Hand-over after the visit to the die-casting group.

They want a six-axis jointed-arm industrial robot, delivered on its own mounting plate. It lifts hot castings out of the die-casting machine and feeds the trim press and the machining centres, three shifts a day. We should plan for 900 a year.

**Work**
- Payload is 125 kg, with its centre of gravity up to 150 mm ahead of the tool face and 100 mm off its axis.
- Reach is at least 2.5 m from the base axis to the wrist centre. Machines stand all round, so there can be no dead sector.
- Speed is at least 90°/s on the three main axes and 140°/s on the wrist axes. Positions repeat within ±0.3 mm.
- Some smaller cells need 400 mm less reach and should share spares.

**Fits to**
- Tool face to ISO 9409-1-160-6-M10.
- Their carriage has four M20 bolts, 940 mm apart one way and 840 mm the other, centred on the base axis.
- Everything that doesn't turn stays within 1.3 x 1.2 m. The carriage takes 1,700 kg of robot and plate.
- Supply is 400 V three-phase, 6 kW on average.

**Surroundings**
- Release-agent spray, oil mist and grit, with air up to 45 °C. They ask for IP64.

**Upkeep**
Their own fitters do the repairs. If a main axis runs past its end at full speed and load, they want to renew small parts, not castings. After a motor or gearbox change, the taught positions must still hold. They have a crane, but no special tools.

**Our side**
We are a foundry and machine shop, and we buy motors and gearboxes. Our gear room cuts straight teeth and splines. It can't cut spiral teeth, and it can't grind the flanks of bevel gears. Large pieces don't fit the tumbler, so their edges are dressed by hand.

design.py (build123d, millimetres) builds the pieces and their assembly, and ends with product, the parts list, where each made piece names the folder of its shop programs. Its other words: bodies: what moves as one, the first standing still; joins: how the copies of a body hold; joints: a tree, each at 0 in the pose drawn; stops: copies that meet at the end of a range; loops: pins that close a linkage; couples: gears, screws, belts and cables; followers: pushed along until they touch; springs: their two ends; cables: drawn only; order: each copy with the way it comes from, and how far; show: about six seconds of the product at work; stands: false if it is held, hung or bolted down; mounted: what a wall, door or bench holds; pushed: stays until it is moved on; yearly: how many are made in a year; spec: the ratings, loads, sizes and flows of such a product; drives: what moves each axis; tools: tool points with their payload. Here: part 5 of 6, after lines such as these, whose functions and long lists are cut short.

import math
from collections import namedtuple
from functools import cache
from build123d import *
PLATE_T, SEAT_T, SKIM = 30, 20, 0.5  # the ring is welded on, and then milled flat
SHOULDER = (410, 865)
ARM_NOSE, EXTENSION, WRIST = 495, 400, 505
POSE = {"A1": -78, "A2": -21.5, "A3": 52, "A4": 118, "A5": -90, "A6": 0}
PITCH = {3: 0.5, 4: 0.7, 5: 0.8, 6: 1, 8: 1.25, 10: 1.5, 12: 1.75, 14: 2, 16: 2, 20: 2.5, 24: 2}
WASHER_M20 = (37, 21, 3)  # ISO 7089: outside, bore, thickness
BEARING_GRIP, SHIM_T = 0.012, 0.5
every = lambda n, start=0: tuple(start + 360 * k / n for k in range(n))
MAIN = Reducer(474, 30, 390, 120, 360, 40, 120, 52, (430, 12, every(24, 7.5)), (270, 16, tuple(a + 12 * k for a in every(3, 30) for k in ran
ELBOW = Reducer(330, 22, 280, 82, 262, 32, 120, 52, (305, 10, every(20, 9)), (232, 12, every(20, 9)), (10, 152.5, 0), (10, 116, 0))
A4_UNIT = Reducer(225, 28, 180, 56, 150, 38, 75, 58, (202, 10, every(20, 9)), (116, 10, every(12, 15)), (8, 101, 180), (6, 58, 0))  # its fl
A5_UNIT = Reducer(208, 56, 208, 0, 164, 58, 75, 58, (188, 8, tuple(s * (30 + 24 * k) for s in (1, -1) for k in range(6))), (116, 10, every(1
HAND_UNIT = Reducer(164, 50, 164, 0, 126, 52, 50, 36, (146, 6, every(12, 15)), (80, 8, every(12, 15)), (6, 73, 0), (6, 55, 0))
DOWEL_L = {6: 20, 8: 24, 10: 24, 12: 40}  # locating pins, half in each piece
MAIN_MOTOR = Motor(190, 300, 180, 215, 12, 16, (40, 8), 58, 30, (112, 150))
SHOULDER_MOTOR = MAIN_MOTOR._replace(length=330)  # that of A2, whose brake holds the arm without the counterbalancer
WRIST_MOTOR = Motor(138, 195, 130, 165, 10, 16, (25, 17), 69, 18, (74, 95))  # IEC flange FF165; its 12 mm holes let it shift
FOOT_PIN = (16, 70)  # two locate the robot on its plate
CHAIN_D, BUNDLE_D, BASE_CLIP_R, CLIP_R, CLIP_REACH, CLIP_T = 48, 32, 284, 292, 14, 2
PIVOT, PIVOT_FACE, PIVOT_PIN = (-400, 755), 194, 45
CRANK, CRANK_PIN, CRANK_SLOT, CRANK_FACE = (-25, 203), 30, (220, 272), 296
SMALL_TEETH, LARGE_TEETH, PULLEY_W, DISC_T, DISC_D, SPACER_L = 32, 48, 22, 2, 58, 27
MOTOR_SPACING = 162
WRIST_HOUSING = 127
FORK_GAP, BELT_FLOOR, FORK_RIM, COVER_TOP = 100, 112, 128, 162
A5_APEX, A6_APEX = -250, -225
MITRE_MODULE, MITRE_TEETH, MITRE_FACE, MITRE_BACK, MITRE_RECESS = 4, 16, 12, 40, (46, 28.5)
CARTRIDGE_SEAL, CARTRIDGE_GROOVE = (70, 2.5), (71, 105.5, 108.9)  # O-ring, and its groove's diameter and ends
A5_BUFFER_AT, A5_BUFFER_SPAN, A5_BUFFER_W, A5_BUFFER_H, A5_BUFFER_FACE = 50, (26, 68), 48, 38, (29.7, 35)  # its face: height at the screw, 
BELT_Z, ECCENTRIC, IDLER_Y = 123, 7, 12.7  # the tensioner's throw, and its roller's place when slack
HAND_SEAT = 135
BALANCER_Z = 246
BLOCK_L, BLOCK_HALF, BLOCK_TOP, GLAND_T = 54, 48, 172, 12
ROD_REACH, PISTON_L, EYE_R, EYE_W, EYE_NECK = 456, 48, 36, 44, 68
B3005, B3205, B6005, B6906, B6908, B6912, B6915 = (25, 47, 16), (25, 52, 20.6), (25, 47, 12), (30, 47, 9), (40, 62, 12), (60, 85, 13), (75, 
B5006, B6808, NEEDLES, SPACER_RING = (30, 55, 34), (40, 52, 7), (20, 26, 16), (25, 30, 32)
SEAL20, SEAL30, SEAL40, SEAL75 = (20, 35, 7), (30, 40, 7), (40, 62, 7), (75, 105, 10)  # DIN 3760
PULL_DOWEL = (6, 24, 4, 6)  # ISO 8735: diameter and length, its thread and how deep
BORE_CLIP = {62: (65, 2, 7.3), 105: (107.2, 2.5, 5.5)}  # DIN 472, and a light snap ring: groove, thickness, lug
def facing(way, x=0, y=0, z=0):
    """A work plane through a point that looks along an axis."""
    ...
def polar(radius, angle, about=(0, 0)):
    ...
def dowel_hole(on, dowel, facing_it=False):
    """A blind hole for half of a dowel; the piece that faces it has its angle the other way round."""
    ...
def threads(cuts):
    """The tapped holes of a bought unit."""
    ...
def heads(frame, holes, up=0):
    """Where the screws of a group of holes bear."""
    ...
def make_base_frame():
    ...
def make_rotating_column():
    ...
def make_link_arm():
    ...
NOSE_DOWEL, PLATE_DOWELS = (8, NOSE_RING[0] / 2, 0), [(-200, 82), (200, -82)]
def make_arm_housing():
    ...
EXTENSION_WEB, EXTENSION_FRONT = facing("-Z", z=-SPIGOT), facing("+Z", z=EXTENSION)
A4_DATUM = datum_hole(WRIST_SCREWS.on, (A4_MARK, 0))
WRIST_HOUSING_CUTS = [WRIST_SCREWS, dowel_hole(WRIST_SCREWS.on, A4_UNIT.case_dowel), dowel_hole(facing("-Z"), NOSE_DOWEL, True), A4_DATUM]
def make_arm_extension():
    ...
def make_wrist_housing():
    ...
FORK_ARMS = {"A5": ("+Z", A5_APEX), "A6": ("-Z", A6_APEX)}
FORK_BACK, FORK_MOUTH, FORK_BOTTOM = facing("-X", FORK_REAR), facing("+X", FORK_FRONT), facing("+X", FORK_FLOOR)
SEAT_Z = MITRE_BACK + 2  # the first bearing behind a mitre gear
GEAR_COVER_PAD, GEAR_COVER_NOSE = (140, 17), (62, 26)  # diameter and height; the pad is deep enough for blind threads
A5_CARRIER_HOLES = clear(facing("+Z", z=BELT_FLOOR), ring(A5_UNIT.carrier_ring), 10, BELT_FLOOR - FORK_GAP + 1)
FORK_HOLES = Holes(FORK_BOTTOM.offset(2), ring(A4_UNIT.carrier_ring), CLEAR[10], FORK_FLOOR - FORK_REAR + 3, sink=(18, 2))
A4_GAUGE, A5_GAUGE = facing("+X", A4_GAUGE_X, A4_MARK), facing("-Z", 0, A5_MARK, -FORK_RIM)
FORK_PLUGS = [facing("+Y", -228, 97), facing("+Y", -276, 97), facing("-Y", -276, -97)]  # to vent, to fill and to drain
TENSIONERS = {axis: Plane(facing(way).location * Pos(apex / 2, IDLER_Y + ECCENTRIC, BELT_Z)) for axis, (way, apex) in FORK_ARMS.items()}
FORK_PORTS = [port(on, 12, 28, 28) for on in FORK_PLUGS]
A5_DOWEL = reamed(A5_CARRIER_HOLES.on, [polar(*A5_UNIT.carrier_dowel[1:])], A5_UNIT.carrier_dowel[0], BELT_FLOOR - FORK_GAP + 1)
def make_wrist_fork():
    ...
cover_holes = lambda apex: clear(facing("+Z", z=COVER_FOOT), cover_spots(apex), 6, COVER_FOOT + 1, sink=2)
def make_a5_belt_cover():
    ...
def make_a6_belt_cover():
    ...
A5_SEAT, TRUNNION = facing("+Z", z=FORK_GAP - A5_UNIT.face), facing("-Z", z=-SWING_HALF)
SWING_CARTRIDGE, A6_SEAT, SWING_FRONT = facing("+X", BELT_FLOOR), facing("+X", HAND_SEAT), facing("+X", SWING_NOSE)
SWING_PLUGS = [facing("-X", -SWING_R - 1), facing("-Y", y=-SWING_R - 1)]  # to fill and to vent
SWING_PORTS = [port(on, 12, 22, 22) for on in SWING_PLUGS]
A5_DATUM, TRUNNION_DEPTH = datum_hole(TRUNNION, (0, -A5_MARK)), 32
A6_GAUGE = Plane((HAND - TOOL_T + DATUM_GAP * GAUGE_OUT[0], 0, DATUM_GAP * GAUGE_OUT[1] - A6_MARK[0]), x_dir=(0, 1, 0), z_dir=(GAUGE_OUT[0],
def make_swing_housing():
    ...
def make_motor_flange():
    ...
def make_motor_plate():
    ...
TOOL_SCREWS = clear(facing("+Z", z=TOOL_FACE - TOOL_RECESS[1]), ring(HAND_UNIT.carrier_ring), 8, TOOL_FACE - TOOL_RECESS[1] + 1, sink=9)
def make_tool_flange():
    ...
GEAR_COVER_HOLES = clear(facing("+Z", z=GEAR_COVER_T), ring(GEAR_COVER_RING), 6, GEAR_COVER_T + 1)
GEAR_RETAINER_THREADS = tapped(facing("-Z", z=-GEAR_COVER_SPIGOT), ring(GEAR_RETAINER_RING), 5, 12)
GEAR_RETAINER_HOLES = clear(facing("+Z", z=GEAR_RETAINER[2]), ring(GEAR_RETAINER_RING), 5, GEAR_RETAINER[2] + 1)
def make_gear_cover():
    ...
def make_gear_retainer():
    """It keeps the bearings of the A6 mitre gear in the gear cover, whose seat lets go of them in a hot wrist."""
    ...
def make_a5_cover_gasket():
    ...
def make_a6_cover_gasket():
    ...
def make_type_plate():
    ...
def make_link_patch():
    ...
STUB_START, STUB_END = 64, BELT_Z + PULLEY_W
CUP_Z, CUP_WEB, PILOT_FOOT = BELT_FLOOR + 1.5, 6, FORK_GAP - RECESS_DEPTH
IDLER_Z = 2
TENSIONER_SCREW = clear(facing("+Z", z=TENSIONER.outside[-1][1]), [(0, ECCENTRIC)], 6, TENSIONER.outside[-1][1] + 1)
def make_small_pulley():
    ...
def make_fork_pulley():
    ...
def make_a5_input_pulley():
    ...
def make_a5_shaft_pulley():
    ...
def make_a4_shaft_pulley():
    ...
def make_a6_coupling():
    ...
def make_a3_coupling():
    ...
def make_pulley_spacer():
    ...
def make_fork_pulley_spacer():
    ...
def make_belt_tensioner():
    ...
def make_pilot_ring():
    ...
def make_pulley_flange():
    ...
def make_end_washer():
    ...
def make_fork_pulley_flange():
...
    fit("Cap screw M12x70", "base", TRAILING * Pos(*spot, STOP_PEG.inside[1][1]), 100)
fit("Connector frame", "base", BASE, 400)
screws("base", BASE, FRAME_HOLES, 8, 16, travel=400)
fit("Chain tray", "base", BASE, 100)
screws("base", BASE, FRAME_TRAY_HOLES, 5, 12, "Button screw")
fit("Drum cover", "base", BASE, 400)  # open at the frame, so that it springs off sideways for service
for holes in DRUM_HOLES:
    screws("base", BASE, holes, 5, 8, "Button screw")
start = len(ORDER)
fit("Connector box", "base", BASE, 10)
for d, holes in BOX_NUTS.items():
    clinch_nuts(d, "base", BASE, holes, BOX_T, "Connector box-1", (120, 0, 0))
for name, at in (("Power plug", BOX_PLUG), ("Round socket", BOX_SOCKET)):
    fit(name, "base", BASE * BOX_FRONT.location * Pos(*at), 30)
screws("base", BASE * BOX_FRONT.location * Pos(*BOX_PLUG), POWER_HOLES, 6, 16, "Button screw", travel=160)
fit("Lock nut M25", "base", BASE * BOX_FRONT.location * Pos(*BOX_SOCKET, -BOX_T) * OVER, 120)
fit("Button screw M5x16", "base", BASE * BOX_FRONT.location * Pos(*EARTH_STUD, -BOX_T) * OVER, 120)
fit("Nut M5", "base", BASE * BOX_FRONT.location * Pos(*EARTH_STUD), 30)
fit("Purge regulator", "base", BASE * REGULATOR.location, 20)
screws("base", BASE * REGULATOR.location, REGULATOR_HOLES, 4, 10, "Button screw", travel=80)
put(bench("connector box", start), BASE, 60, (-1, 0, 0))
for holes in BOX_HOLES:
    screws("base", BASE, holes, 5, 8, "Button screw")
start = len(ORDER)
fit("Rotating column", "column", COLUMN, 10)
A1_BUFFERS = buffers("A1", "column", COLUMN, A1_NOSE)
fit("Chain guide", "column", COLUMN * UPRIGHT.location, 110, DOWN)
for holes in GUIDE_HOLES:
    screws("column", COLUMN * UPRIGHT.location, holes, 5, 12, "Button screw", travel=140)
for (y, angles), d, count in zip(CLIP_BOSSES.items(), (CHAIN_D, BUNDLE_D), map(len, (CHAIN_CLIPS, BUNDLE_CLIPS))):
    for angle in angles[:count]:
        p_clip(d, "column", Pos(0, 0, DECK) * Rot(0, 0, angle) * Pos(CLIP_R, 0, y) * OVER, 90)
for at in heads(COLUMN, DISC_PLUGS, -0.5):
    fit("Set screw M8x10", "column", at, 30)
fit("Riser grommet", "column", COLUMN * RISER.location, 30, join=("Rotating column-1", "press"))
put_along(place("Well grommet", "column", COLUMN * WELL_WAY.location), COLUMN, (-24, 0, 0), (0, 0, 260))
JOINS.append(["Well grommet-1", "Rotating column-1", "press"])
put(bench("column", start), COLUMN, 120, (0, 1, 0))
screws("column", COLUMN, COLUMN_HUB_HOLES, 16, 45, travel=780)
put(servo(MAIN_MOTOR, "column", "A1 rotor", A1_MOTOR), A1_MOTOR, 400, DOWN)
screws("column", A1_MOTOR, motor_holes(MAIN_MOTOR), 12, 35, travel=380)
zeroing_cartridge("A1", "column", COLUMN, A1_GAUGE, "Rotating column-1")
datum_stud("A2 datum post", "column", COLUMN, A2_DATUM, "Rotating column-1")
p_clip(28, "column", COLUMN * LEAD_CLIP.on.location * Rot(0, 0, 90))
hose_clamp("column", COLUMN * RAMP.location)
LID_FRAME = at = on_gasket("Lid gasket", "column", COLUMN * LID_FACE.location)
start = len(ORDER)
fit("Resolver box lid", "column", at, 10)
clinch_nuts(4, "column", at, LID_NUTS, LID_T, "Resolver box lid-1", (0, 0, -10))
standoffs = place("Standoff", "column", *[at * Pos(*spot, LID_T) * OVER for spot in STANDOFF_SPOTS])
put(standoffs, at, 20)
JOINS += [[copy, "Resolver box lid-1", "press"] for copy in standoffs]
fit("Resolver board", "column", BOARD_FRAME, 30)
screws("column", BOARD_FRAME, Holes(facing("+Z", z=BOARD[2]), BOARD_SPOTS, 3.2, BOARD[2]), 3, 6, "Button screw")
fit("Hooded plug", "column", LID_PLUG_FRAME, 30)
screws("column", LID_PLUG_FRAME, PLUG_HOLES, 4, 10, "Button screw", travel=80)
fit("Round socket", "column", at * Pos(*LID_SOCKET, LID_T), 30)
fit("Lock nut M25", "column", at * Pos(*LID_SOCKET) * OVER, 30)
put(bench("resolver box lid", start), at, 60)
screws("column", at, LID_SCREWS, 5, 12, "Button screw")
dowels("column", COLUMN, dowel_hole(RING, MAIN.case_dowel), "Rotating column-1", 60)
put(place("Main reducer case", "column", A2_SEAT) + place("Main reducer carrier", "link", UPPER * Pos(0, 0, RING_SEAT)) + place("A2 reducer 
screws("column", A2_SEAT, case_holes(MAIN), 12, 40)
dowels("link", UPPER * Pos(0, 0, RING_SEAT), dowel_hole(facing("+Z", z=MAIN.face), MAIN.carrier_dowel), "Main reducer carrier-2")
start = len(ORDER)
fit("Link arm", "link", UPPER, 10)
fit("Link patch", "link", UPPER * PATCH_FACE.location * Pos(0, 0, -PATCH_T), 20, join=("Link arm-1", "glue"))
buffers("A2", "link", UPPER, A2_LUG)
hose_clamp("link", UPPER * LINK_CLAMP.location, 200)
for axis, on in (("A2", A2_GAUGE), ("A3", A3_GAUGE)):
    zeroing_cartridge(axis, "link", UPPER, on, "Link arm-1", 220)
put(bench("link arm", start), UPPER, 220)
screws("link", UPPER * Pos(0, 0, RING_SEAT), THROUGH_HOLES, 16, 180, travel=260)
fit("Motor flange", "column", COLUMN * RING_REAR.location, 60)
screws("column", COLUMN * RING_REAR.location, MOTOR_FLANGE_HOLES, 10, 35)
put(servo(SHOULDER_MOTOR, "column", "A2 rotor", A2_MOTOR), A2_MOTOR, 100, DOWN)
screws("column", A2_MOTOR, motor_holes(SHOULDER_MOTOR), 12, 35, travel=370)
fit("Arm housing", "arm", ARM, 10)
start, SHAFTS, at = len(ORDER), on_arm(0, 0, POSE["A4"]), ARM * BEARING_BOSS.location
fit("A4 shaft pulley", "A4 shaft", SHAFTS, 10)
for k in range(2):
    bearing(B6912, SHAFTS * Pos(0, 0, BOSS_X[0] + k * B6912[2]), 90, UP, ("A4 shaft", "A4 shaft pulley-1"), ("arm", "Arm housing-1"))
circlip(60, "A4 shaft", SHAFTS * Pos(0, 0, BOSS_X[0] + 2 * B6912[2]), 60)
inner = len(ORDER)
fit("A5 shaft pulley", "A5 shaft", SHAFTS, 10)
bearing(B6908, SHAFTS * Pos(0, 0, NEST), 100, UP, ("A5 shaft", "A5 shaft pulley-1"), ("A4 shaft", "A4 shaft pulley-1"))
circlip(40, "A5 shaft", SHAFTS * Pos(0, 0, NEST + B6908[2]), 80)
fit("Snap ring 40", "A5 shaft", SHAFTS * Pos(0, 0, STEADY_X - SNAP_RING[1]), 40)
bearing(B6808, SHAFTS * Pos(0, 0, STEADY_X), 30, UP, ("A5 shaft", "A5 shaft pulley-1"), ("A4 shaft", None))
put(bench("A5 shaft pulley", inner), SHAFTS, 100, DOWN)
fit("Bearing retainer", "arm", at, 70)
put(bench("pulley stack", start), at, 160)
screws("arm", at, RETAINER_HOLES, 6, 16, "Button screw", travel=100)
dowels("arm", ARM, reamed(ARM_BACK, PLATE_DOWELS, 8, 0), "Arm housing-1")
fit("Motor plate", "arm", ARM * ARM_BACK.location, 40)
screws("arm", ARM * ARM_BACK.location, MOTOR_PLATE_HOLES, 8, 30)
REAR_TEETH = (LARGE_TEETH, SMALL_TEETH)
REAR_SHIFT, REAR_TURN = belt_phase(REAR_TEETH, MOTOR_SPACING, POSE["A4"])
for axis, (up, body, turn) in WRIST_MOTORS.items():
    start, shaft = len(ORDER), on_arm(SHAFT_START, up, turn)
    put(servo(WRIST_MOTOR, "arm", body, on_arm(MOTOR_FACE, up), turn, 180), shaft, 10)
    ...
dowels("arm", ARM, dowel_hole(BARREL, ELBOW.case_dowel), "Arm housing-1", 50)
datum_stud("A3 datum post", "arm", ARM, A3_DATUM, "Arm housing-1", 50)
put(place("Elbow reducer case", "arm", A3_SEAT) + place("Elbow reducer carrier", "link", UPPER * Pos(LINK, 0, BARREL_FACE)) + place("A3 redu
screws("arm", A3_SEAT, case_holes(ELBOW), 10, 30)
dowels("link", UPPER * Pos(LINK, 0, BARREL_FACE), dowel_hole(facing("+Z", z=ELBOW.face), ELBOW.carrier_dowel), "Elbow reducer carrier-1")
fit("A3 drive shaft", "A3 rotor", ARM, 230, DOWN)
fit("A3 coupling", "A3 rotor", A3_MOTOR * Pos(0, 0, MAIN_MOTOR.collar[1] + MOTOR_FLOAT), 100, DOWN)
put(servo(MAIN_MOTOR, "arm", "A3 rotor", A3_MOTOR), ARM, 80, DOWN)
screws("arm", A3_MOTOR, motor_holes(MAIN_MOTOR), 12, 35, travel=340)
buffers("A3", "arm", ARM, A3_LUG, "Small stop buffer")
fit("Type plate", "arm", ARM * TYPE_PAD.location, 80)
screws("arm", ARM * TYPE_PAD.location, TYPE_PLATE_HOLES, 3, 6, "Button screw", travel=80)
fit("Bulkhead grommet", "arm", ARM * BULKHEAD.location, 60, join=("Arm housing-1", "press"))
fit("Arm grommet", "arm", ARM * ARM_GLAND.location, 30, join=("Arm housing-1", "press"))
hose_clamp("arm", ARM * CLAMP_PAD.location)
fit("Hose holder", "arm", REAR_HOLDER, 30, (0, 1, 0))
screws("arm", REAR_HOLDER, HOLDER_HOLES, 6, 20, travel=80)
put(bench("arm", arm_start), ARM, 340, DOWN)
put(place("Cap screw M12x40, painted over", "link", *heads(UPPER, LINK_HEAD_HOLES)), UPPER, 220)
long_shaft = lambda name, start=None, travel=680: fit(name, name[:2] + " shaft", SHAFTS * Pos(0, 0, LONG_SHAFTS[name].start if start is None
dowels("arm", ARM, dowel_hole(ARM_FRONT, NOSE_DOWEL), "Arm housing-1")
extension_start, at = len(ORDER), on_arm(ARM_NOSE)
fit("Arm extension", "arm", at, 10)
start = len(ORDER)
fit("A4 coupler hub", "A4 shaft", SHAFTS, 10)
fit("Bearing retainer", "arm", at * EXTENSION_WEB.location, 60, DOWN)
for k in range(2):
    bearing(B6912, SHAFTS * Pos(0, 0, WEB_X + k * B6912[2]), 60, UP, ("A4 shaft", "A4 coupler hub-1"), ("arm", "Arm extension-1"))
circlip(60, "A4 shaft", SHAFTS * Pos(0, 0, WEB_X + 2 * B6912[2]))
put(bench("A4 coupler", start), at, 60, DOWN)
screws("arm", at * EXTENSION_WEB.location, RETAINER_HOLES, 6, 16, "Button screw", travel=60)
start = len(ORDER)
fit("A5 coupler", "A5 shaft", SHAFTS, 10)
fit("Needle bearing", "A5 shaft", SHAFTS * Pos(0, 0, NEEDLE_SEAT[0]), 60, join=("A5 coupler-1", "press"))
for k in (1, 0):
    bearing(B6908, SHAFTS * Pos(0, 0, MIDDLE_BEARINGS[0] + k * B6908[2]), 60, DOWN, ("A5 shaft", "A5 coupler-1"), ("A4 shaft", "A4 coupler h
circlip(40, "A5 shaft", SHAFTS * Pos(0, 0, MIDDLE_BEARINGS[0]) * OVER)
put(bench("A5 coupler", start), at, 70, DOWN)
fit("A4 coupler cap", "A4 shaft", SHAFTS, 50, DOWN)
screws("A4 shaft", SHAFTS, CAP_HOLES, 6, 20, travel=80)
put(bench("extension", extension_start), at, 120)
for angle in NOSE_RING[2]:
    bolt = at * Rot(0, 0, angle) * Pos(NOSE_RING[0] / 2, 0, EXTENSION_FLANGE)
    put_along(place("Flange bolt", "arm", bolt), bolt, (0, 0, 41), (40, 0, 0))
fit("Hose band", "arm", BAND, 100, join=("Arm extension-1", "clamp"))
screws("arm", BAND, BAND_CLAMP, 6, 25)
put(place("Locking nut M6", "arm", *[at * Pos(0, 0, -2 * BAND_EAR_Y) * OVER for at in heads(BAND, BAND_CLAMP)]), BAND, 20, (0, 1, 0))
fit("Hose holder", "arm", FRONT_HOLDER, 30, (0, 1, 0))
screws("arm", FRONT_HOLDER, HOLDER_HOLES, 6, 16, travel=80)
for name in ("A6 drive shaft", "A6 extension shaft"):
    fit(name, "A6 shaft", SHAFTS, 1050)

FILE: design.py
dowels("arm", on_arm(ARM_NOSE), dowel_hole(EXTENSION_FRONT, NOSE_DOWEL), "Arm extension-1", 360)
HOUSING = on_arm(ARM_NOSE + EXTENSION)
fit("Wrist housing", "arm", HOUSING, 360)
dowels("arm", HOUSING, WRIST_HOUSING_CUTS[1], "Wrist housing-1", 260)
datum_stud("A4 datum post", "arm", HOUSING, A4_DATUM, "Wrist housing-1", 260)
A4_CASE = HOUSING * Pos(0, 0, WRIST_HOUSING)
put(place("A4 reducer case", "arm", A4_CASE) + place("A4 reducer carrier", "fork", A4_CASE * Rot(0, 0, POSE["A4"])) + place("A4 reducer input", "A4 shaft", A4_CASE * Rot(0, 0, POSE["A4"])), HOUSING, 290)
screws("arm", A4_CASE, case_holes(A4_UNIT), 10, 180, travel=380)
dowels("fork", A4_CASE * Rot(0, 0, POSE["A4"]), dowel_hole(facing("+Z", z=A4_UNIT.face), A4_UNIT.carrier_dowel), "A4 reducer carrier-1", 200)

# ---------------------------------------------------------------- fork and its mitre gears
# The gear rooms of fork and swing housing are filled with gear oil through their screw plugs, and a lip seal shuts each shaft's way out.
HALF_TOOTH = 180 / MITRE_TEETH


def mitre_cartridge(name, body, housing, at, turn, travel):
    """A mitre shaft in its two bearings, built on the bench and screwed in as one."""
    first, shaft = len(ORDER), at * Rot(0, 0, turn)
    cartridge = fit("Bearing cartridge", housing, at, 10)
    shaft_seal(SEAL30, housing, at * Pos(0, 0, SEAT_Z + B6005[2] + 1 + SEAL30[2]), 40, DOWN, cartridge)
    spacer = fit("Spacer ring", body, at * Pos(0, 0, SEAT_Z + B6005[2]), 70)
    for size, z, side in ((B6005, SEAT_Z, DOWN), (B3205, OUTER_BEARING_Z, UP)):
        bearing(size, at * Pos(0, 0, z), 50, side, (body, None), (housing, cartridge))
    gear = fit("Mitre shaft", body, shaft, 120, DOWN, (spacer, "press"))
    JOINS.extend([ring_copy, gear, "press"] for ring_copy in BODIES[body] if ring_copy.startswith("Bearing"))
    fit("Cartridge shim", housing, at * Pos(0, 0, BELT_FLOOR), 100, DOWN)
    fit("Cartridge O-ring", housing, at * Pos(0, 0, sum(CARTRIDGE_GROOVE[1:]) / 2), 100, DOWN, (cartridge, "press"))
    put(bench(name, first), at, travel)
    screws(housing, at, CARTRIDGE_HOLES, 6, 16, "Button screw", travel=travel)
    return gear, shaft


fork_start, at = len(ORDER), FORK * facing("-X", A5_APEX).location
fit("Wrist fork", "fork", FORK, 10)
for k in range(2):
    bearing(B6908, at * Pos(0, 0, SEAT_Z + k * B6908[2]), 70, UP, ("A5 shaft", "A5 mitre gear-1"), ("fork", "Wrist fork-1"))
fit("Bore circlip 62", "fork", at * Pos(0, 0, SEAT_Z + 2 * B6908[2]), 50)
start = len(ORDER)
fit("A5 mitre gear", "A5 shaft", at, 10)
shaft_seal(SEAL20, "A5 shaft", at * Pos(0, 0, A5_SPLINE_Z), 30, DOWN, "A5 mitre gear-1")
shim(40, "A5 shaft", at, 50)
put(bench("A5 mitre gear", start), at, 440, DOWN)
shim(40, "A5 shaft", at, 40, A5_MITRE_CLIP - SHIM_T)
circlip(40, "A5 shaft", at * Pos(0, 0, A5_MITRE_CLIP))
shaft_seal(SEAL40, "fork", at * Pos(0, 0, A5_MITRE_END - 1), 40, UP, "Wrist fork-1")
for axis, on in (("A4", A4_GAUGE), ("A5", A5_GAUGE)):
    zeroing_cartridge(axis, "fork", FORK, on, "Wrist fork-1")
put(bench("fork", fork_start), FORK, 200, (1, 0, 0))
screws("fork", FORK, FORK_HOLES, 10, 45, travel=440)
start, at, cover = len(ORDER), FORK * facing("+X", A6_APEX).location, FORK * FORK_MOUTH.location
fit("Gear cover", "fork", cover, 10)
inner = len(ORDER)
fit("A6 mitre gear", "A6 shaft", at, 10)  # it takes its retainer and bearings on the anvil, and goes with them into the warmed cover
shim(30, "A6 shaft", at, 30)
fit("Gear retainer", "fork", cover * GEAR_RETAINER_THREADS.on.location, 30, DOWN)
for k in range(2):
    bearing(B6906, at * Pos(0, 0, SEAT_Z + k * B6906[2]), 30, UP, ("A6 shaft", "A6 mitre gear-1"), ("fork", "Gear cover-1"))
put(bench("A6 mitre gear", inner), at, 40, DOWN)
screws("fork", cover * GEAR_RETAINER_THREADS.on.location, GEAR_RETAINER_HOLES, 5, 12, "Button screw", travel=40)
put(bench("gear cover", start), at, 320)
screws("fork", cover, GEAR_COVER_HOLES, 6, 16, travel=300)
for at in (cover * Rot(0, 0, turn) * Pos(A5_BUFFER_AT, 0, GEAR_COVER_PAD[1]) for turn in every(2)):
    fit("A5 stop buffer", "fork", at, 300)
    fit("Buffer sleeve", "fork", at, 300)
    fit("Button screw M6x20", "fork", at * Pos(0, 0, BUFFER_SLEEVE.outside[-1][1]), 300)
A5_CROSS, a5_cross = mitre_cartridge("A5 cross shaft", "A5 cross shaft", "fork", FORK * facing("+Z", A5_APEX).location, HALF_TOOTH, 130)
A6_CROSS, a6_cross = mitre_cartridge("A6 cross shaft", "A6 cross shaft", "fork", FORK * facing("-Z", A6_APEX).location, HALF_TOOTH, 130)
for on in FORK_PLUGS:
    fit("Taper plug M12", "fork", FORK * on.location, 20)

# ---------------------------------------------------------------- swing housing with the A5 and A6 reducers
start = len(ORDER)
fit("Swing housing", "swing", SWING, 10)
zeroing_cartridge("A6", "swing", SWING, A6_GAUGE, "Swing housing-1", datum="Tool flange-1")
datum_stud("Datum stud", "swing", SWING, A5_DATUM, "Swing housing-1")
for on in SWING_PLUGS:
    fit("Taper plug M12", "swing", SWING * on.location, 20)
for on, unit in ((A5_SEAT, A5_UNIT), (A6_SEAT, HAND_UNIT)):
    dowels("swing", SWING, dowel_hole(on, unit.case_dowel), "Swing housing-1", 80)
A6_OUTPUT, a6_output = mitre_cartridge("A6 output shaft", "A6 input", "swing", SWING * facing("+X").location, -POSE["A5"], 190)
inner = len(ORDER)  # the A6 reducer's carrier takes its pin on the anvil
put(place("Hand reducer carrier", "flange", FLANGE) + place("Hand reducer case", "swing", SWING * A6_SEAT.location) + place("A6 reducer input", "A6 input", a6_output * Pos(0, 0, HAND_SEAT)), FLANGE, 10)
dowels("flange", FLANGE, dowel_hole(facing("+Z", z=HAND_UNIT.face), HAND_UNIT.carrier_dowel), "Hand reducer carrier-1")
put(bench("A6 reducer", inner), FLANGE, 90)
screws("swing", SWING * A6_SEAT.location, case_holes(HAND_UNIT), 6, 55, travel=80)
a5_input = FORK * Rot(0, 0, HALF_TOOTH)
put(place("A5 reducer case", "swing", SWING * A5_SEAT.location) + place("A5 reducer carrier", "fork", FORK * A5_SEAT.location) + place("A5 reducer input", "A5 input", a5_input * A5_SEAT.location), SWING, 80)
screws("swing", SWING * A5_SEAT.location, case_holes(A5_UNIT), 8, 60)
at = SWING * TRUNNION.location
bearing(B6915, at * Pos(0, 0, -TRUNNION_DEPTH), 50, UP, ("fork", None), ("swing", "Swing housing-1"))  # floats on the A6 pivot shaft's cartridge
fit("Bore circlip 105", "swing", at * Pos(0, 0, B6915[2] - TRUNNION_DEPTH), 30)
shaft_seal(SEAL75, "swing", at, 20, UP, "Swing housing-1")
put(bench("swing housing", start), FORK, 260, (1, 0, 0))
fit("Pilot ring", "fork", FORK, 60, join=("Wrist fork-1", "press"))
fit("Pull dowel", "fork", heads(FORK, A5_DOWEL, 2 - PULL_DOWEL[1])[0], 50, join=("Wrist fork-1", "press"))  # drawn by its thread before the swing housing comes out
screws("fork", FORK, A5_CARRIER_HOLES, 10, 30, travel=60)
A6_PIVOT, a6_pivot = mitre_cartridge("A6 pivot shaft", "A6 pivot shaft", "fork", FORK * facing("-Z").location, HALF_TOOTH, 130)
fit("A5 stub shaft", "A5 input", a5_input, 90)
FORK_TEETH, IDLERS, start = (LARGE_TEETH, LARGE_TEETH), {}, len(ORDER)
FORK_SHIFT = belt_phase(FORK_TEETH, -A5_APEX, HALF_TOOTH)[0]
FORK_PULLEYS = {"A5 input": fit("A5 input pulley", "A5 input", a5_input, 10)}

for k in (1, 0):
    bearing(B6908, FORK * Pos(0, 0, CUP_Z + k * B6908[2]), 40, DOWN, ("fork", None), ("A5 input", "A5 input pulley-1"))
put(bench("A5 input pulley", start), FORK, 50)
end_screw("A5 input", a5_input * Pos(0, 0, STUB_END), "Cap screw M6x100", 120)
for axis, shafts in (("A5", {"A5 cross shaft": a5_cross}), ("A6", {"A6 cross shaft": a6_cross, "A6 pivot shaft": a6_pivot})):
    side, apex = FORK_ARMS[axis]
    for body, at in shafts.items():
        fit("Fork pulley spacer", body, at * Pos(0, 0, STACK_Z), 70)
    stacks = {body: pulley_stack(body, at * Pos(0, 0, BELT_Z - DISC_T), 40, "Fork pulley flange", "Fork pulley") for body, at in shafts.items()}
    fit(f"{axis} fork belt", "fork", FORK * facing(side, apex).location * Pos(0, 0, BELT_Z + PULLEY_W / 2), 40)
    for body, (pulley, at) in stacks.items():
        FORK_PULLEYS[body] = pulley
        fit("Fork pulley flange", body, at, 20)
        end_screw(body, at * Pos(0, 0, DISC_T))
    start, at = len(ORDER), FORK * TENSIONERS[axis].location * Pos(0, -ECCENTRIC)
    eccentric, IDLERS[f"{axis} idler"] = fit("Belt tensioner", "fork", at, 10), at * Pos(0, 0, IDLER_Z)
    bearing(B3005, at * Pos(0, 0, IDLER_Z), 30, UP, ("fork", eccentric), (f"{axis} idler", None))
    circlip(25, "fork", at * Pos(0, 0, IDLER_Z + B3005[2]))
    put(bench(f"{axis} belt tensioner", start), at, 40)
    screws("fork", at, TENSIONER_SCREW, 6, 30)
    at = on_gasket(f"{axis} cover gasket", "fork", FORK * facing(side).location * Pos(0, 0, FORK_RIM))
    fit(f"{axis} belt cover", "fork", at, 50)
    screws("fork", at, cover_holes(apex), 6, 25, travel=60)
TOOL = FLANGE * Pos(0, 0, HAND_UNIT.face)
fit("Tool flange", "flange", TOOL, 30)
screws("flange", TOOL, TOOL_SCREWS, 8, 20, travel=50)

# ---------------------------------------------------------------- counterbalancer
# It is pinned in empty, and then filled with oil to 56 bar with the link upright. At full lean it has 75 to 85 bar and pulls 26 kN.
# The tube is honed after welding. Piston and rod eye are tightened against the rod's shoulders, with thread lock.
CRANK_AT = polar(math.hypot(*CRANK), math.degrees(math.atan2(CRANK[1], CRANK[0])) + 90 - POSE["A2"], SHOULDER)
PIN_SPAN = math.dist(PIVOT, CRANK_AT)
CYLINDER = COLUMN * Pos(*PIVOT, BALANCER_Z) * Rot(0, 0, math.degrees(math.atan2(CRANK_AT[1] - PIVOT[1], CRANK_AT[0] - PIVOT[0])))
EYE = CYLINDER * Pos(PIN_SPAN, 0)
along = lambda frame, x=0: frame * facing("+X", x).location
fit("Pivot pin", "column", COLUMN * Pos(*PIVOT), 120, join=("Rotating column-1", "press"))
balancer_start = len(ORDER)
fit("Cylinder head", "cylinder", CYLINDER, 10)
fit("Cylinder tube", "cylinder", along(CYLINDER), 20, join=("Cylinder head-1", "weld"))
fit("Cylinder block", "cylinder", CYLINDER, 20, (1, 0, 0), join=("Cylinder tube-1", "weld"))
for z, side in ((-BLOCK_HALF, DOWN), (BLOCK_HALF - BUSH45[2], UP)):
    fit("Pivot bush", "cylinder", CYLINDER * Pos(0, 0, z), 50, side, join=("Cylinder head-1", "press"))
start = len(ORDER)
fit("Piston rod", "piston", along(EYE), 10)
fit("Piston", "piston", along(EYE, -ROD_REACH - PISTON_L), 50, DOWN)
at = along(EYE, -ROD_REACH - PISTON_L)
for name, places in (("Piston seal", [PISTON_SEAL_Z]), ("Guide ring", GUIDE_Z)):
    ORDER.append({"put": place(name, "piston", *[at * Pos(0, 0, z) for z in places]), "in_place": "opened"})
JOINS.append(["Piston seal-1", "Piston-1", "press"])
put(bench("piston", start), along(EYE), 360)
start, at = len(ORDER), along(CYLINDER, BLOCK_FRONT)
fit("Gland", "cylinder", at, 10)
fit("Rod bush", "cylinder", at * Pos(0, 0, WIPER_Z - BUSH30[2]), 40, join=("Gland-1", "press"))
fit("Wiper", "cylinder", at * Pos(0, 0, WIPER_Z), 20, join=("Gland-1", "press"))
fit("Rod seal", "cylinder", at * Pos(0, 0, GLAND.inside[1][1]) * OVER, 20, join=("Gland-1", "press"))
fit("O-ring", "cylinder", at * Pos(0, 0, sum(GLAND.grooves[0][1:]) / 2), 20, DOWN, ("Gland-1", "press"))
put(bench("gland", start), at, 180)
screws("cylinder", at, GLAND_HOLES, 6, 20, travel=160)
BELLOWS_L = PIN_SPAN - EYE_NECK - BLOCK_FRONT - GLAND_T  # 79 with the link upright, and 322 at full lean
fit("Bellows", "cylinder", at * Pos(0, 0, GLAND_T), 150)
SPRINGS.append({"copy": "Bellows-1", "from": ["cylinder", point(at, 0, 0, GLAND_T)], "to": ["piston", point(at, 0, 0, GLAND_T + BELLOWS_L)]})
start = len(ORDER)
fit("Rod eye", "piston", EYE, 10)
bearing(B5006, EYE * Pos(0, 0, -B5006[2] / 2), 50, UP, ("link", None), ("piston", "Rod eye-1"))  # the crank pin slides into it
put(bench("rod eye", start), along(EYE), 40)
put_along(sealed_port("Accumulator", 22, CYLINDER * ACCUMULATOR_PORT.location), CYLINDER, (-17, 0, 0), (0, 160, 0))
for name, d, on in (("Pressure gauge", 12, GAUGE_PORT), ("Bleed plug", 12, BLEED_PORT), ("Filling valve", 12, FILL_PORT), ("Bursting plug", 16, BLOCK_PLUG)):
    put(sealed_port(name, d, CYLINDER * on.location), CYLINDER * on.location, 20)
fit("Breather", "cylinder", CYLINDER * BREATHER.location, 20)
for turn in (Location(), OVER):
    fit("Eye spacer", "link", EYE * turn * Pos(0, 0, B5006[2] / 2), 30)
fit("Accumulator guard", "cylinder", CYLINDER, 200, (0, 1, 0))
for holes in GUARD_HOLES:
    screws("cylinder", CYLINDER, holes, 6, 16)
put(bench("counterbalancer", balancer_start), CYLINDER, 220)
ORDER[-1]["turn"] = {"at": point(CYLINDER, 0, 0, 0), "axis": way(CYLINDER, *UP), "angle": -9}
at = COLUMN * Pos(*PIVOT, PIVOT_END)
fit("Pivot cap", "column", at, 30)
fit("Cap screw M10x20", "column", at * Pos(0, 0, PIVOT_CAP.inside[1][1]), 40)
fit("Crank pin", "link", UPPER * Pos(*CRANK), 260)
put_along(place("Circlip 30", "link", UPPER * Pos(*CRANK, CRANK_CLIP + 0.1)), UPPER, (0, 0, -12), (-60, 60, 0))

if __name__ == "__main__":
    assembly = Compound(children=[
        *[at * make_carriage_plate() for at in PLACES["Carriage plate"]],  # Carriage plate
        *[at * make_plate_rim() for at in PLACES["Plate rim"]],  # Plate rim
        *[at * make_seat_ring() for at in PLACES["Seat ring"]],  # Seat ring
        *[at * make_base_frame() for at in PLACES["Base frame"]],  # Base frame
        *[at * make_reducer_case(MAIN) for at in PLACES["Main reducer case"]],  # Main reducer case
        *[at * make_reducer_carrier(MAIN) for at in PLACES["Main reducer carrier"]],  # Main reducer carrier
        *[at * make_reducer_input("A1") for at in PLACES["A1 reducer input"]],  # A1 reducer input
        *[at * make_buffer_sleeve() for at in PLACES["Buffer sleeve"]],  # Buffer sleeve
        *[at * make_crush_sleeve("A1 crush sleeve") for at in PLACES["A1 crush sleeve"]],  # A1 crush sleeve
        *[at * make_crush_sleeve("A2 crush sleeve") for at in PLACES["A2 crush sleeve"]],  # A2 crush sleeve
        *[at * make_crush_sleeve("A3 crush sleeve") for at in PLACES["A3 crush sleeve"]],  # A3 crush sleeve
        *[at * make_stop_buffer() for at in PLACES["Stop buffer"]],  # Stop buffer
        *[at * make_small_stop_buffer() for at in PLACES["Small stop buffer"]],  # Small stop buffer
        *[at * make_stop_peg() for at in PLACES["Stop peg"]],  # Stop peg
        *[at * make_stop_ring() for at in PLACES["Stop ring"]],  # Stop ring
        *[at * make_connector_frame() for at in PLACES["Connector frame"]],  # Connector frame
        *[at * make_drum_cover() for at in PLACES["Drum cover"]],  # Drum cover
        *[at * make_chain_guide() for at in PLACES["Chain guide"]],  # Chain guide
        *[at * make_chain_tray() for at in PLACES["Chain tray"]],  # Chain tray
        *[at * make_connector_box() for at in PLACES["Connector box"]],  # Connector box
        *[at * make_power_plug() for at in PLACES["Power plug"]],  # Power plug
        *[at * make_hooded_plug() for at in PLACES["Hooded plug"]],  # Hooded plug
        *[at * make_round_socket() for at in PLACES["Round socket"]],  # Round socket
        *[at * make_purge_regulator() for at in PLACES["Purge regulator"]],  # Purge regulator
        *[at * make_rotating_column() for at in PLACES["Rotating column"]],  # Rotating column
        *[at * make_grommet("Riser") for at in PLACES["Riser grommet"]],  # Riser grommet
        *[at * make_grommet("Well") for at in PLACES["Well grommet"]],  # Well grommet
        *[at * make_motor_case(MAIN_MOTOR) for at in PLACES["Main motor"]],  # Main motor
        *[at * make_motor_rotor(MAIN_MOTOR) for at in PLACES["Main motor rotor"]],  # Main motor rotor
        *[at * make_motor_case(SHOULDER_MOTOR) for at in PLACES["Shoulder motor"]],  # Shoulder motor
        *[at * make_motor_rotor(SHOULDER_MOTOR) for at in PLACES["Shoulder motor rotor"]],  # Shoulder motor rotor
        *[at * make_zeroing_cartridge() for at in PLACES["Zeroing cartridge"]],  # Zeroing cartridge
        *[at * make_zeroing_feeler() for at in PLACES["Zeroing feeler"]],  # Zeroing feeler
        *[at * make_feeler_spring() for at in PLACES["Feeler spring"]],  # Feeler spring
        *[at * make_datum("A1 datum post") for at in PLACES["A1 datum post"]],  # A1 datum post
        *[at * make_datum("A2 datum post") for at in PLACES["A2 datum post"]],  # A2 datum post
        *[at * make_datum("A3 datum post") for at in PLACES["A3 datum post"]],  # A3 datum post
        *[at * make_datum("A4 datum post") for at in PLACES["A4 datum post"]],  # A4 datum post
        *[at * make_datum("Datum stud") for at in PLACES["Datum stud"]],  # Datum stud
        *[at * make_hose_clamp() for at in PLACES["Hose clamp"]],  # Hose clamp
        *[at * make_hose_collar() for at in PLACES["Hose collar"]],  # Hose collar
        *[at * make_lid_gasket() for at in PLACES["Lid gasket"]],  # Lid gasket
        *[at * make_resolver_box_lid() for at in PLACES["Resolver box lid"]],  # Resolver box lid
        *[at * make_standoff() for at in PLACES["Standoff"]],  # Standoff
        *[at * make_resolver_board() for at in PLACES["Resolver board"]],  # Resolver board
        *[at * make_reducer_input("A2") for at in PLACES["A2 reducer input"]],  # A2 reducer input
        *[at * make_link_arm() for at in PLACES["Link arm"]],  # Link arm
        *[at * make_link_patch() for at in PLACES["Link patch"]],  # Link patch
        *[at * make_motor_flange() for at in PLACES["Motor flange"]],  # Motor flange
        *[at * make_arm_housing() for at in PLACES["Arm housing"]],  # Arm housing
        *[at * make_type_plate() for at in PLACES["Type plate"]],  # Type plate
        *[at * make_bearing_retainer() for at in PLACES["Bearing retainer"]],  # Bearing retainer
        *[at * make_motor_plate() for at in PLACES["Motor plate"]],  # Motor plate
        *[at * make_motor_case(WRIST_MOTOR) for at in PLACES["Wrist motor"]],  # Wrist motor
        *[at * make_motor_rotor(WRIST_MOTOR) for at in PLACES["Wrist motor rotor"]],  # Wrist motor rotor
        *[at * make_pulley_flange() for at in PLACES["Pulley flange"]],  # Pulley flange
        *[at * make_a6_coupling() for at in PLACES["A6 coupling"]],  # A6 coupling
        *[at * make_small_pulley() for at in PLACES["Small pulley"]],  # Small pulley
        *[at * make_a5_shaft_pulley() for at in PLACES["A5 shaft pulley"]],  # A5 shaft pulley
        *[at * make_belt(REAR_TEETH, MOTOR_SPACING, REAR_SHIFT) for at in PLACES["A5 motor belt"]],  # A5 motor belt
        *[at * make_pulley_spacer() for at in PLACES["Pulley spacer"]],  # Pulley spacer
        *[at * make_end_washer() for at in PLACES["End washer"]],  # End washer
        *[at * make_a4_shaft_pulley() for at in PLACES["A4 shaft pulley"]],  # A4 shaft pulley
        *[at * make_belt(REAR_TEETH, MOTOR_SPACING, REAR_SHIFT) for at in PLACES["A4 motor belt"]],  # A4 motor belt
        *[at * make_reducer_case(ELBOW) for at in PLACES["Elbow reducer case"]],  # Elbow reducer case
        *[at * make_reducer_carrier(ELBOW) for at in PLACES["Elbow reducer carrier"]],  # Elbow reducer carrier
        *[at * make_reducer_input("A3") for at in PLACES["A3 reducer input"]],  # A3 reducer input
        *[at * make_a3_drive_shaft() for at in PLACES["A3 drive shaft"]],  # A3 drive shaft
        *[at * make_a3_coupling() for at in PLACES["A3 coupling"]],  # A3 coupling
        *[at * make_grommet("Arm") for at in PLACES["Arm grommet"]],  # Arm grommet
        *[at * make_grommet("Bulkhead") for at in PLACES["Bulkhead grommet"]],  # Bulkhead grommet
        *[at * make_hose_holder() for at in PLACES["Hose holder"]],  # Hose holder
        *[at * make_arm_extension() for at in PLACES["Arm extension"]],  # Arm extension
        *[at * make_hose_band() for at in PLACES["Hose band"]],  # Hose band
        *[at * make_a6_drive_shaft() for at in PLACES["A6 drive shaft"]],  # A6 drive shaft
        *[at * make_a6_extension_shaft() for at in PLACES["A6 extension shaft"]],  # A6 extension shaft
        *[at * make_long_shaft("A5 drive shaft") for at in PLACES["A5 drive shaft"]],  # A5 drive shaft
        *[at * make_long_shaft("A5 extension shaft") for at in PLACES["A5 extension shaft"]],  # A5 extension shaft
        *[at * make_long_shaft("A4 drive shaft") for at in PLACES["A4 drive shaft"]],  # A4 drive shaft
        *[at * make_a4_coupler_hub() for at in PLACES["A4 coupler hub"]],  # A4 coupler hub
        *[at * make_a4_coupler_cap() for at in PLACES["A4 coupler cap"]],  # A4 coupler cap
        *[at * make_a5_coupler() for at in PLACES["A5 coupler"]],  # A5 coupler
        *[at * make_bush(*NEEDLES) for at in PLACES["Needle bearing"]],  # Needle bearing
        *[at * make_wrist_housing() for at in PLACES["Wrist housing"]],  # Wrist housing
        *[at * make_reducer_case(A4_UNIT) for at in PLACES["A4 reducer case"]],  # A4 reducer case
        *[at * make_reducer_case(A5_UNIT) for at in PLACES["A5 reducer case"]],  # A5 reducer case
        *[at * make_reducer_carrier(A4_UNIT) for at in PLACES["A4 reducer carrier"]],  # A4 reducer carrier
        *[at * make_reducer_carrier(A5_UNIT) for at in PLACES["A5 reducer carrier"]],  # A5 reducer carrier
        *[at * make_reducer_input("A4") for at in PLACES["A4 reducer input"]],  # A4 reducer input
        *[at * make_wrist_fork() for at in PLACES["Wrist fork"]],  # Wrist fork
        *[at * make_a5_mitre_gear() for at in PLACES["A5 mitre gear"]],  # A5 mitre gear
        *[at * make_gear_cover() for at in PLACES["Gear cover"]],  # Gear cover
        *[at * make_gear_retainer() for at in PLACES["Gear retainer"]],  # Gear retainer
        *[at * make_a6_mitre_gear() for at in PLACES["A6 mitre gear"]],  # A6 mitre gear
        *[at * make_a5_stop_buffer() for at in PLACES["A5 stop buffer"]],  # A5 stop buffer
        *[at * make_bearing_cartridge() for at in PLACES["Bearing cartridge"]],  # Bearing cartridge
        *[at * make_cartridge_shim() for at in PLACES["Cartridge shim"]],  # Cartridge shim
        *[at * make_o_ring(CARTRIDGE_SEAL) for at in PLACES["Cartridge O-ring"]],  # Cartridge O-ring
        *[at * make_spacer_ring() for at in PLACES["Spacer ring"]],  # Spacer ring
        *[at * make_mitre_shaft() for at in PLACES["Mitre shaft"]],  # Mitre shaft
        *[at * make_set_screw(12, 10) for at in PLACES["Taper plug M12"]],  # Taper plug M12

        *[at * make_swing_housing() for at in PLACES["Swing housing"]],  # Swing housing
        *[at * make_reducer_case(HAND_UNIT) for at in PLACES["Hand reducer case"]],  # Hand reducer case
        *[at * make_reducer_carrier(HAND_UNIT) for at in PLACES["Hand reducer carrier"]],  # Hand reducer carrier
        *[at * make_reducer_input("A6") for at in PLACES["A6 reducer input"]],  # A6 reducer input
        *[at * make_reducer_input("A5") for at in PLACES["A5 reducer input"]],  # A5 reducer input
        *[at * make_pilot_ring() for at in PLACES["Pilot ring"]],  # Pilot ring
        *[at * make_a5_stub_shaft() for at in PLACES["A5 stub shaft"]],  # A5 stub shaft
        *[at * make_a5_input_pulley() for at in PLACES["A5 input pulley"]],  # A5 input pulley
        *[at * make_fork_pulley() for at in PLACES["Fork pulley"]],  # Fork pulley
        *[at * make_fork_pulley_flange() for at in PLACES["Fork pulley flange"]],  # Fork pulley flange
        *[at * make_fork_pulley_spacer() for at in PLACES["Fork pulley spacer"]],  # Fork pulley spacer
        *[at * make_belt(FORK_TEETH, -A5_APEX, FORK_SHIFT) for at in PLACES["A5 fork belt"]],  # A5 fork belt
        *[at * make_belt_tensioner() for at in PLACES["Belt tensioner"]],  # Belt tensioner
        *[at * make_a5_cover_gasket() for at in PLACES["A5 cover gasket"]],  # A5 cover gasket
        *[at * make_a5_belt_cover() for at in PLACES["A5 belt cover"]],  # A5 belt cover
        *[at * make_belt(FORK_TEETH, -A6_APEX, FORK_SHIFT) for at in PLACES["A6 fork belt"]],  # A6 fork belt
        *[at * make_a6_cover_gasket() for at in PLACES["A6 cover gasket"]],  # A6 cover gasket
        *[at * make_a6_belt_cover() for at in PLACES["A6 belt cover"]],  # A6 belt cover
        *[at * make_tool_flange() for at in PLACES["Tool flange"]],  # Tool flange
        *[at * make_pivot_pin() for at in PLACES["Pivot pin"]],  # Pivot pin
        *[at * make_cylinder_head() for at in PLACES["Cylinder head"]],  # Cylinder head
        *[at * make_cylinder_tube() for at in PLACES["Cylinder tube"]],  # Cylinder tube
        *[at * make_cylinder_block() for at in PLACES["Cylinder block"]],  # Cylinder block
        *[at * make_bush(*BUSH45) for at in PLACES["Pivot bush"]],  # Pivot bush
        *[at * make_piston_rod() for at in PLACES["Piston rod"]],  # Piston rod
        *[at * make_piston() for at in PLACES["Piston"]],  # Piston
        *[at * make_piston_seal() for at in PLACES["Piston seal"]],  # Piston seal
        *[at * make_guide_ring() for at in PLACES["Guide ring"]],  # Guide ring
        *[at * make_o_ring(O_RING) for at in PLACES["O-ring"]],  # O-ring
        *[at * make_gland() for at in PLACES["Gland"]],  # Gland
        *[at * make_bush(*BUSH30) for at in PLACES["Rod bush"]],  # Rod bush
        *[at * make_rod_seal() for at in PLACES["Rod seal"]],  # Rod seal
        *[at * make_wiper() for at in PLACES["Wiper"]],  # Wiper
        *[at * make_bellows(BELLOWS_L) for at in PLACES["Bellows"]],  # Bellows
        *[at * make_rod_eye() for at in PLACES["Rod eye"]],  # Rod eye
        *[at * make_eye_spacer() for at in PLACES["Eye spacer"]],  # Eye spacer
        *[at * make_accumulator() for at in PLACES["Accumulator"]],  # Accumulator
        *[at * make_pressure_gauge() for at in PLACES["Pressure gauge"]],  # Pressure gauge
        *[at * make_breather() for at in PLACES["Breather"]],  # Breather
        *[at * make_filling_valve() for at in PLACES["Filling valve"]],  # Filling valve
        *[at * make_screw_plug(16) for at in PLACES["Bursting plug"]],  # Bursting plug
        *[at * make_screw_plug(12) for at in PLACES["Bleed plug"]],  # Bleed plug
        *[at * make_bonded_seal(12) for at in PLACES["Bonded seal M12"]],  # Bonded seal M12
        *[at * make_bonded_seal(16) for at in PLACES["Bonded seal M16"]],  # Bonded seal M16
        *[at * make_bonded_seal(22) for at in PLACES["Bonded seal M22"]],  # Bonded seal M22
        *[at * make_accumulator_guard() for at in PLACES["Accumulator guard"]],  # Accumulator guard
        *[at * make_pivot_cap() for at in PLACES["Pivot cap"]],  # Pivot cap
        *[at * make_crank_pin() for at in PLACES["Crank pin"]],  # Crank pin
        *[at * make_inner_ring(B3005) for at in PLACES["Bearing 3005 inner ring"]],  # Bearing 3005 inner ring
        *[at * make_outer_ring(B3005) for at in PLACES["Bearing 3005 outer ring"]],  # Bearing 3005 outer ring
        *[at * make_inner_ring(B3205) for at in PLACES["Bearing 3205 inner ring"]],  # Bearing 3205 inner ring
        *[at * make_outer_ring(B3205) for at in PLACES["Bearing 3205 outer ring"]],  # Bearing 3205 outer ring
        *[at * make_inner_ring(B5006) for at in PLACES["Bearing 5006 inner ring"]],  # Bearing 5006 inner ring
        *[at * make_outer_ring(B5006) for at in PLACES["Bearing 5006 outer ring"]],  # Bearing 5006 outer ring
        *[at * make_inner_ring(B6005) for at in PLACES["Bearing 6005 inner ring"]],  # Bearing 6005 inner ring
        *[at * make_outer_ring(B6005) for at in PLACES["Bearing 6005 outer ring"]],  # Bearing 6005 outer ring
        *[at * make_inner_ring(B6808) for at in PLACES["Bearing 6808 inner ring"]],  # Bearing 6808 inner ring
        *[at * make_outer_ring(B6808) for at in PLACES["Bearing 6808 outer ring"]],  # Bearing 6808 outer ring
        *[at * make_inner_ring(B6906) for at in PLACES["Bearing 6906 inner ring"]],  # Bearing 6906 inner ring
        *[at * make_outer_ring(B6906) for at in PLACES["Bearing 6906 outer ring"]],  # Bearing 6906 outer ring
        *[at * make_inner_ring(B6908) for at in PLACES["Bearing 6908 inner ring"]],  # Bearing 6908 inner ring
        *[at * make_outer_ring(B6908) for at in PLACES["Bearing 6908 outer ring"]],  # Bearing 6908 outer ring
        *[at * make_inner_ring(B6912) for at in PLACES["Bearing 6912 inner ring"]],  # Bearing 6912 inner ring
        *[at * make_outer_ring(B6912) for at in PLACES["Bearing 6912 outer ring"]],  # Bearing 6912 outer ring
        *[at * make_inner_ring(B6915) for at in PLACES["Bearing 6915 inner ring"]],  # Bearing 6915 inner ring
        *[at * make_outer_ring(B6915) for at in PLACES["Bearing 6915 outer ring"]],  # Bearing 6915 outer ring
        *[at * make_shaft_seal(SEAL20) for at in PLACES["Shaft seal 20x35x7"]],  # Shaft seal 20x35x7
        *[at * make_shaft_seal(SEAL30) for at in PLACES["Shaft seal 30x40x7"]],  # Shaft seal 30x40x7
        *[at * make_shaft_seal(SEAL40) for at in PLACES["Shaft seal 40x62x7"]],  # Shaft seal 40x62x7
        *[at * make_shaft_seal(SEAL75) for at in PLACES["Shaft seal 75x105x10"]],  # Shaft seal 75x105x10
        *[at * make_washer(SHIMS[30], 30.1, SHIM_T) for at in PLACES["Shim 30"]],  # Shim 30
        *[at * make_washer(SHIMS[40], 40.1, SHIM_T) for at in PLACES["Shim 40"]],  # Shim 40
        *[at * make_button_screw(3, 6) for at in PLACES["Button screw M3x6, thread lock"]],  # Button screw M3x6, thread lock
        *[at * make_button_screw(4, 10) for at in PLACES["Button screw M4x10, thread lock"]],  # Button screw M4x10, thread lock
        *[at * make_button_screw(5, 8) for at in PLACES["Button screw M5x8, thread lock"]],  # Button screw M5x8, thread lock
        *[at * make_button_screw(5, 12) for at in PLACES["Button screw M5x12, thread lock"]],  # Button screw M5x12, thread lock
        *[at * make_button_screw(5, 16) for at in PLACES["Button screw M5x16"]],  # Button screw M5x16
        *[at * make_button_screw(6, 16) for at in PLACES["Button screw M6x16, thread lock"]],  # Button screw M6x16, thread lock
        *[at * make_button_screw(6, 20) for at in PLACES["Button screw M6x20, thread lock"]],  # Button screw M6x20, thread lock
        *[at * make_cap_screw(6, 16) for at in PLACES["Cap screw M6x16, thread lock"]],  # Cap screw M6x16, thread lock
        *[at * make_cap_screw(6, 20) for at in PLACES["Cap screw M6x20, thread lock"]],  # Cap screw M6x20, thread lock
        *[at * make_cap_screw(6, 25) for at in PLACES["Cap screw M6x25"]],  # Cap screw M6x25
        *[at * make_cap_screw(6, 30) for at in PLACES["Cap screw M6x30"]],  # Cap screw M6x30
        *[at * make_cap_screw(6, 55) for at in PLACES["Cap screw M6x55"]],  # Cap screw M6x55
        *[at * make_cap_screw(6, 100) for at in PLACES["Cap screw M6x100, thread lock"]],  # Cap screw M6x100, thread lock
        *[at * make_cap_screw(8, 16) for at in PLACES["Cap screw M8x16, thread lock"]],  # Cap screw M8x16, thread lock
        *[at * make_cap_screw(8, 20) for at in PLACES["Cap screw M8x20, thread lock"]],  # Cap screw M8x20, thread lock
        *[at * make_cap_screw(8, 30) for at in PLACES["Cap screw M8x30"]],  # Cap screw M8x30
        *[at * make_cap_screw(8, 60) for at in PLACES["Cap screw M8x60"]],  # Cap screw M8x60
        *[at * make_cap_screw(10, 20) for at in PLACES["Cap screw M10x20, thread lock"]],  # Cap screw M10x20, thread lock
        *[at * make_cap_screw(10, 30) for at in PLACES["Cap screw M10x30"]],  # Cap screw M10x30
        *[at * make_cap_screw(10, 35) for at in PLACES["Cap screw M10x35"]],  # Cap screw M10x35
        *[at * make_cap_screw(10, 45) for at in PLACES["Cap screw M10x45"]],  # Cap screw M10x45
        *[at * make_cap_screw(10, 180) for at in PLACES["Cap screw M10x180"]],  # Cap screw M10x180
        *[at * make_cap_screw(12, 35) for at in PLACES["Cap screw M12x35"]],  # Cap screw M12x35
        *[at * make_cap_screw(12, 40) for at in PLACES["Cap screw M12x40"]],  # Cap screw M12x40
        *[at * make_cap_screw(12, 40) for at in PLACES["Cap screw M12x40, painted over"]],  # Cap screw M12x40, painted over
        *[at * make_cap_screw(12, 70) for at in PLACES["Cap screw M12x70"]],  # Cap screw M12x70
        *[at * make_cap_screw(16, 45) for at in PLACES["Cap screw M16x45"]],  # Cap screw M16x45
        *[at * make_cap_screw(16, 180) for at in PLACES["Cap screw M16x180"]],  # Cap screw M16x180
        *[at * make_circlip(25) for at in PLACES["Circlip 25"]],  # Circlip 25
        *[at * make_circlip(30) for at in PLACES["Circlip 30"]],  # Circlip 30
        *[at * make_circlip(40) for at in PLACES["Circlip 40"]],  # Circlip 40
        *[at * make_circlip(60) for at in PLACES["Circlip 60"]],  # Circlip 60
        *[at * make_snap_ring() for at in PLACES["Snap ring 40"]],  # Snap ring 40
        *[at * make_bore_circlip(62) for at in PLACES["Bore circlip 62"]],  # Bore circlip 62
        *[at * make_bore_circlip(105) for at in PLACES["Bore circlip 105"]],  # Bore circlip 105
        *[at * make_e_clip() for at in PLACES["E-clip 3.2"]],  # E-clip 3.2
        *[at * make_clinch_nut(4) for at in PLACES["Clinch nut M4"]],  # Clinch nut M4
        *[at * make_clinch_nut(6) for at in PLACES["Clinch nut M6"]],  # Clinch nut M6
        *[at * make_pull_dowel() for at in PLACES["Pull dowel"]],  # Pull dowel
        *[at * make_dowel(8, 24) for at in PLACES["Dowel 8x24"]],  # Dowel 8x24
        *[at * make_diamond_pin(6, 20, 10) for at in PLACES["Diamond pin 6x20"]],  # Diamond pin 6x20
        *[at * make_diamond_pin(8, 24, 12) for at in PLACES["Diamond pin 8x24"]],  # Diamond pin 8x24
        *[at * make_diamond_pin(10, 24, 12) for at in PLACES["Diamond pin 10x24"]],  # Diamond pin 10x24
        *[at * make_diamond_pin(12, 40, 20) for at in PLACES["Diamond pin 12x40"]],  # Diamond pin 12x40
        *[at * make_dowel(16, 70) for at in PLACES["Dowel 16x70"]],  # Dowel 16x70
        *[at * make_diamond_pin(*FOOT_PIN, PLATE_T, SEAT_T - 1) for at in PLACES["Relieved dowel"]],  # Relieved dowel
        *[at * make_flange_bolt(40) for at in PLACES["Flange bolt"]],  # Flange bolt
        *[at * make_hex_bolt(20, 100) for at in PLACES["Hex bolt M20x100"]],  # Hex bolt M20x100
        *[at * make_nut(SOCKET_D, 32, 6) for at in PLACES["Lock nut M25"]],  # Lock nut M25
        *[at * make_locking_nut() for at in PLACES["Locking nut M6"]],  # Locking nut M6
        *[at * make_nut(5, 8, 4.7) for at in PLACES["Nut M5"]],  # Nut M5
        *[at * make_p_clip(28) for at in PLACES["P-clip 28"]],  # P-clip 28
        *[at * make_p_clip(32) for at in PLACES["P-clip 32"]],  # P-clip 32
        *[at * make_p_clip(48) for at in PLACES["P-clip 48"]],  # P-clip 48
        *[at * make_set_screw(8, 10) for at in PLACES["Set screw M8x10, thread lock"]],  # Set screw M8x10, thread lock
        *[at * make_washer(*WASHER_M20) for at in PLACES["Washer M20"]],  # Washer M20
    ])

# ================================================================ product
ORANGE, BLACK, SILVER = "#f07d1e paint", "black paint", "#c8cacc paint"
IRON, CAST_AL, BAR_AL, MILD, C45, GEAR_STEEL = "ductile iron", "aluminium A356", "aluminium 6061-T6", "mild steel S235", "steel C45", "case-hardening steel 16MnCr5"


def male(d, z0, z1, pitch=0):
    return [{"male": True, "d": d, "pitch": pitch or PITCH[d], "from": [0, 0, z0], "to": [0, 0, z1]}]


def bought(name, material, finish, grams, tapped_holes=None):
    return {"bought": name, "material": material, "finish": finish, "grams": grams, **({"threads": tapped_holes} if tapped_holes else {})}


MADE = [
    (IRON, ORANGE, ["Base frame", "Rotating column", "Motor flange"]),
    (CAST_AL, ORANGE, ["Link arm", "Arm housing"]),
    (CAST_AL, SILVER, ["Arm extension", "Wrist housing", "Wrist fork", "A5 belt cover", "A6 belt cover", "Swing housing"]),
    (BAR_AL, ORANGE, ["Motor plate", "Hose clamp"]),
    (BAR_AL, "aluminium", ["Gear cover", "Hose holder"]),
    ("aluminium 5052-H32", "aluminium", ["Type plate"]),
    (MILD, ORANGE, ["Carriage plate", "Plate rim", "Connector frame", "Resolver box lid", "Hose band"]),
    (MILD, BLACK, ["Drum cover", "Chain guide", "Chain tray", "Connector box", "Accumulator guard", "Cylinder head", "Cylinder tube", "Cylinder block"]),
    (MILD, "grey paint", ["Seat ring"]),
    (MILD, "steel", ["Pulley flange", "Fork pulley flange", "End washer", "Bearing retainer"]),
    (MILD, "blackened steel", ["Stop ring", *CRUSH_SLEEVES]),
    ("cast iron", "steel", ["Piston"]),
    (C45, "blackened steel", ["Tool flange", "Gland", "Rod eye", "Pivot cap", "Buffer sleeve", "Stop peg", "Eye spacer", "Zeroing cartridge", "Zeroing feeler", *DATUMS]),
    (C45, "steel", ["Small pulley", "A4 shaft pulley", "A5 shaft pulley", "Pulley spacer", "A3 coupling", "A6 coupling", "A3 drive shaft", "A5 stub shaft",
                    "Bearing cartridge", "Pilot ring", "Belt tensioner", "Pivot pin", "Crank pin", "Fork pulley", "A5 input pulley", "Fork pulley spacer",
                    *LONG_SHAFTS, "A6 drive shaft", "A6 extension shaft", "A4 coupler hub", "A4 coupler cap", "A5 coupler"]),
    ("stainless steel 304", "steel", ["Feeler spring"]),
    (C45, "chrome", ["Piston rod"]),
    (GEAR_STEEL, "steel", ["Mitre shaft", "A5 mitre gear", "A6 mitre gear"]),
    ("rubber NBR", "black rubber", ["Stop buffer", "Small stop buffer", "A5 stop buffer", "Link patch", "Lid gasket", "A5 cover gasket", "A6 cover gasket"]),
    ("steel DC01", "steel", ["Cartridge shim"]),
    ("FR4", "green plastic", ["Resolver board"]),
    (MILD, "steel", ["Gear retainer"]),
]
PIECES = {name: {"folder": name.lower().replace(" ", "_"), "material": material, "finish": finish} for material, finish, names in MADE for name in names}
for name, planned in {"Wrist fork": threads(FORK_PORTS), "Swing housing": threads(SWING_PORTS), "Piston": threads([PISTON_THREAD]), "Rod eye": threads(ROD_EYE_CUTS),
                      "Piston rod": male(ROD_THREAD, PISTON_ROD.outside[0][1], -ROD_REACH - 5) + male(ROD_THREAD, EYE_STUD - EYE_NECK, 5 - EYE_NECK)}.items():
    PIECES[name]["threads"] = planned

STANDARDS = {"Cap screw": "ISO4762", "Button screw": "ISO7380", "Hex bolt": "ISO4017", "Nut": "ISO4032", "Locking nut": "ISO7040", "Clinch nut": "CLINCH", "Washer": "ISO7089",
             "Set screw": "ISO4026", "Dowel": "ISO2338", "E-clip": "DIN6799"}
PIECES |= {name: {"bought": f"{STANDARDS[kind]} {size}", "finish": "blackened steel" if kind == "Cap screw" else "zinc steel"} for name in PLACES for kind, _, size in [name.split(",")[0].rpartition(" ")] if kind in STANDARDS}
PIECES["Cap screw M12x40, painted over"]["finish"] = ORANGE
KINDS = {B3205: "sealed double-row angular-contact ball bearing 3205-2RS", B5006: "sealed full-complement cylindrical roller bearing SL04 5006-PP"}
for size, grams in ((B3005, 105), (B3205, 180), (B5006, 350), (B6005, 80), (B6808, 33), (B6906, 45), (B6908, 110), (B6912, 190), (B6915, 360)):
    kind = KINDS.get(size, f"sealed ball bearing {BEARINGS[size]}-2RS C3")
    for part, share in (("inner", 0.45), ("outer", 0.55)):
        PIECES[f"Bearing {BEARINGS[size]} {part} ring"] = bought("{}, {} x {} x {}".format(kind, *size), "steel", "steel", round(grams * share))
for size, grams in ((SEAL20, 7), (SEAL30, 7), (SEAL40, 19), (SEAL75, 60)):
    PIECES["Shaft seal {}x{}x{}".format(*size)] = bought("radial shaft seal DIN 3760 A {} x {} x {}".format(*size), "rubber FKM", "black rubber", grams)
for d, outside in SHIMS.items():
    PIECES[f"Shim {d}"] = bought(f"shim ring DIN 988 {d} x {outside} x {SHIM_T}, chosen in steps of 0.05 to set the mesh", "steel", "steel", round(d / 12))

for d, (outside, bore, thickness) in BONDED_SEALS.items():
    PIECES[f"Bonded seal M{d}"] = bought(f"bonded seal M{d}, {bore} x {outside} x {thickness}, steel with NBR lip", "steel", "zinc steel", round(d / 6))
for d, length in DOWEL_L.items():
    PIECES[f"Diamond pin {d}x{length}"] = bought(f"ground locating pin {d} x {length}, its head relieved to a diamond", "steel", "steel", round(d * d * length / 190))
for d in (28, BUNDLE_D, CHAIN_D):
    PIECES[f"P-clip {d}"] = bought(f"rubber-lined P-clip DIN 3016, {d} x 20, for M8", "steel", "zinc steel", d)
for d, (seat, thickness, _) in BORE_CLIP.items():
    PIECES[f"Bore circlip {d}"] = {**bought(f"{'bore circlip DIN 472' if d < 100 else 'bore snap ring SB'} {d} x {thickness}, groove {seat} x {thickness + 0.15:g}", "spring steel", "blackened steel", round(d * thickness / 11)), "flexible": True}
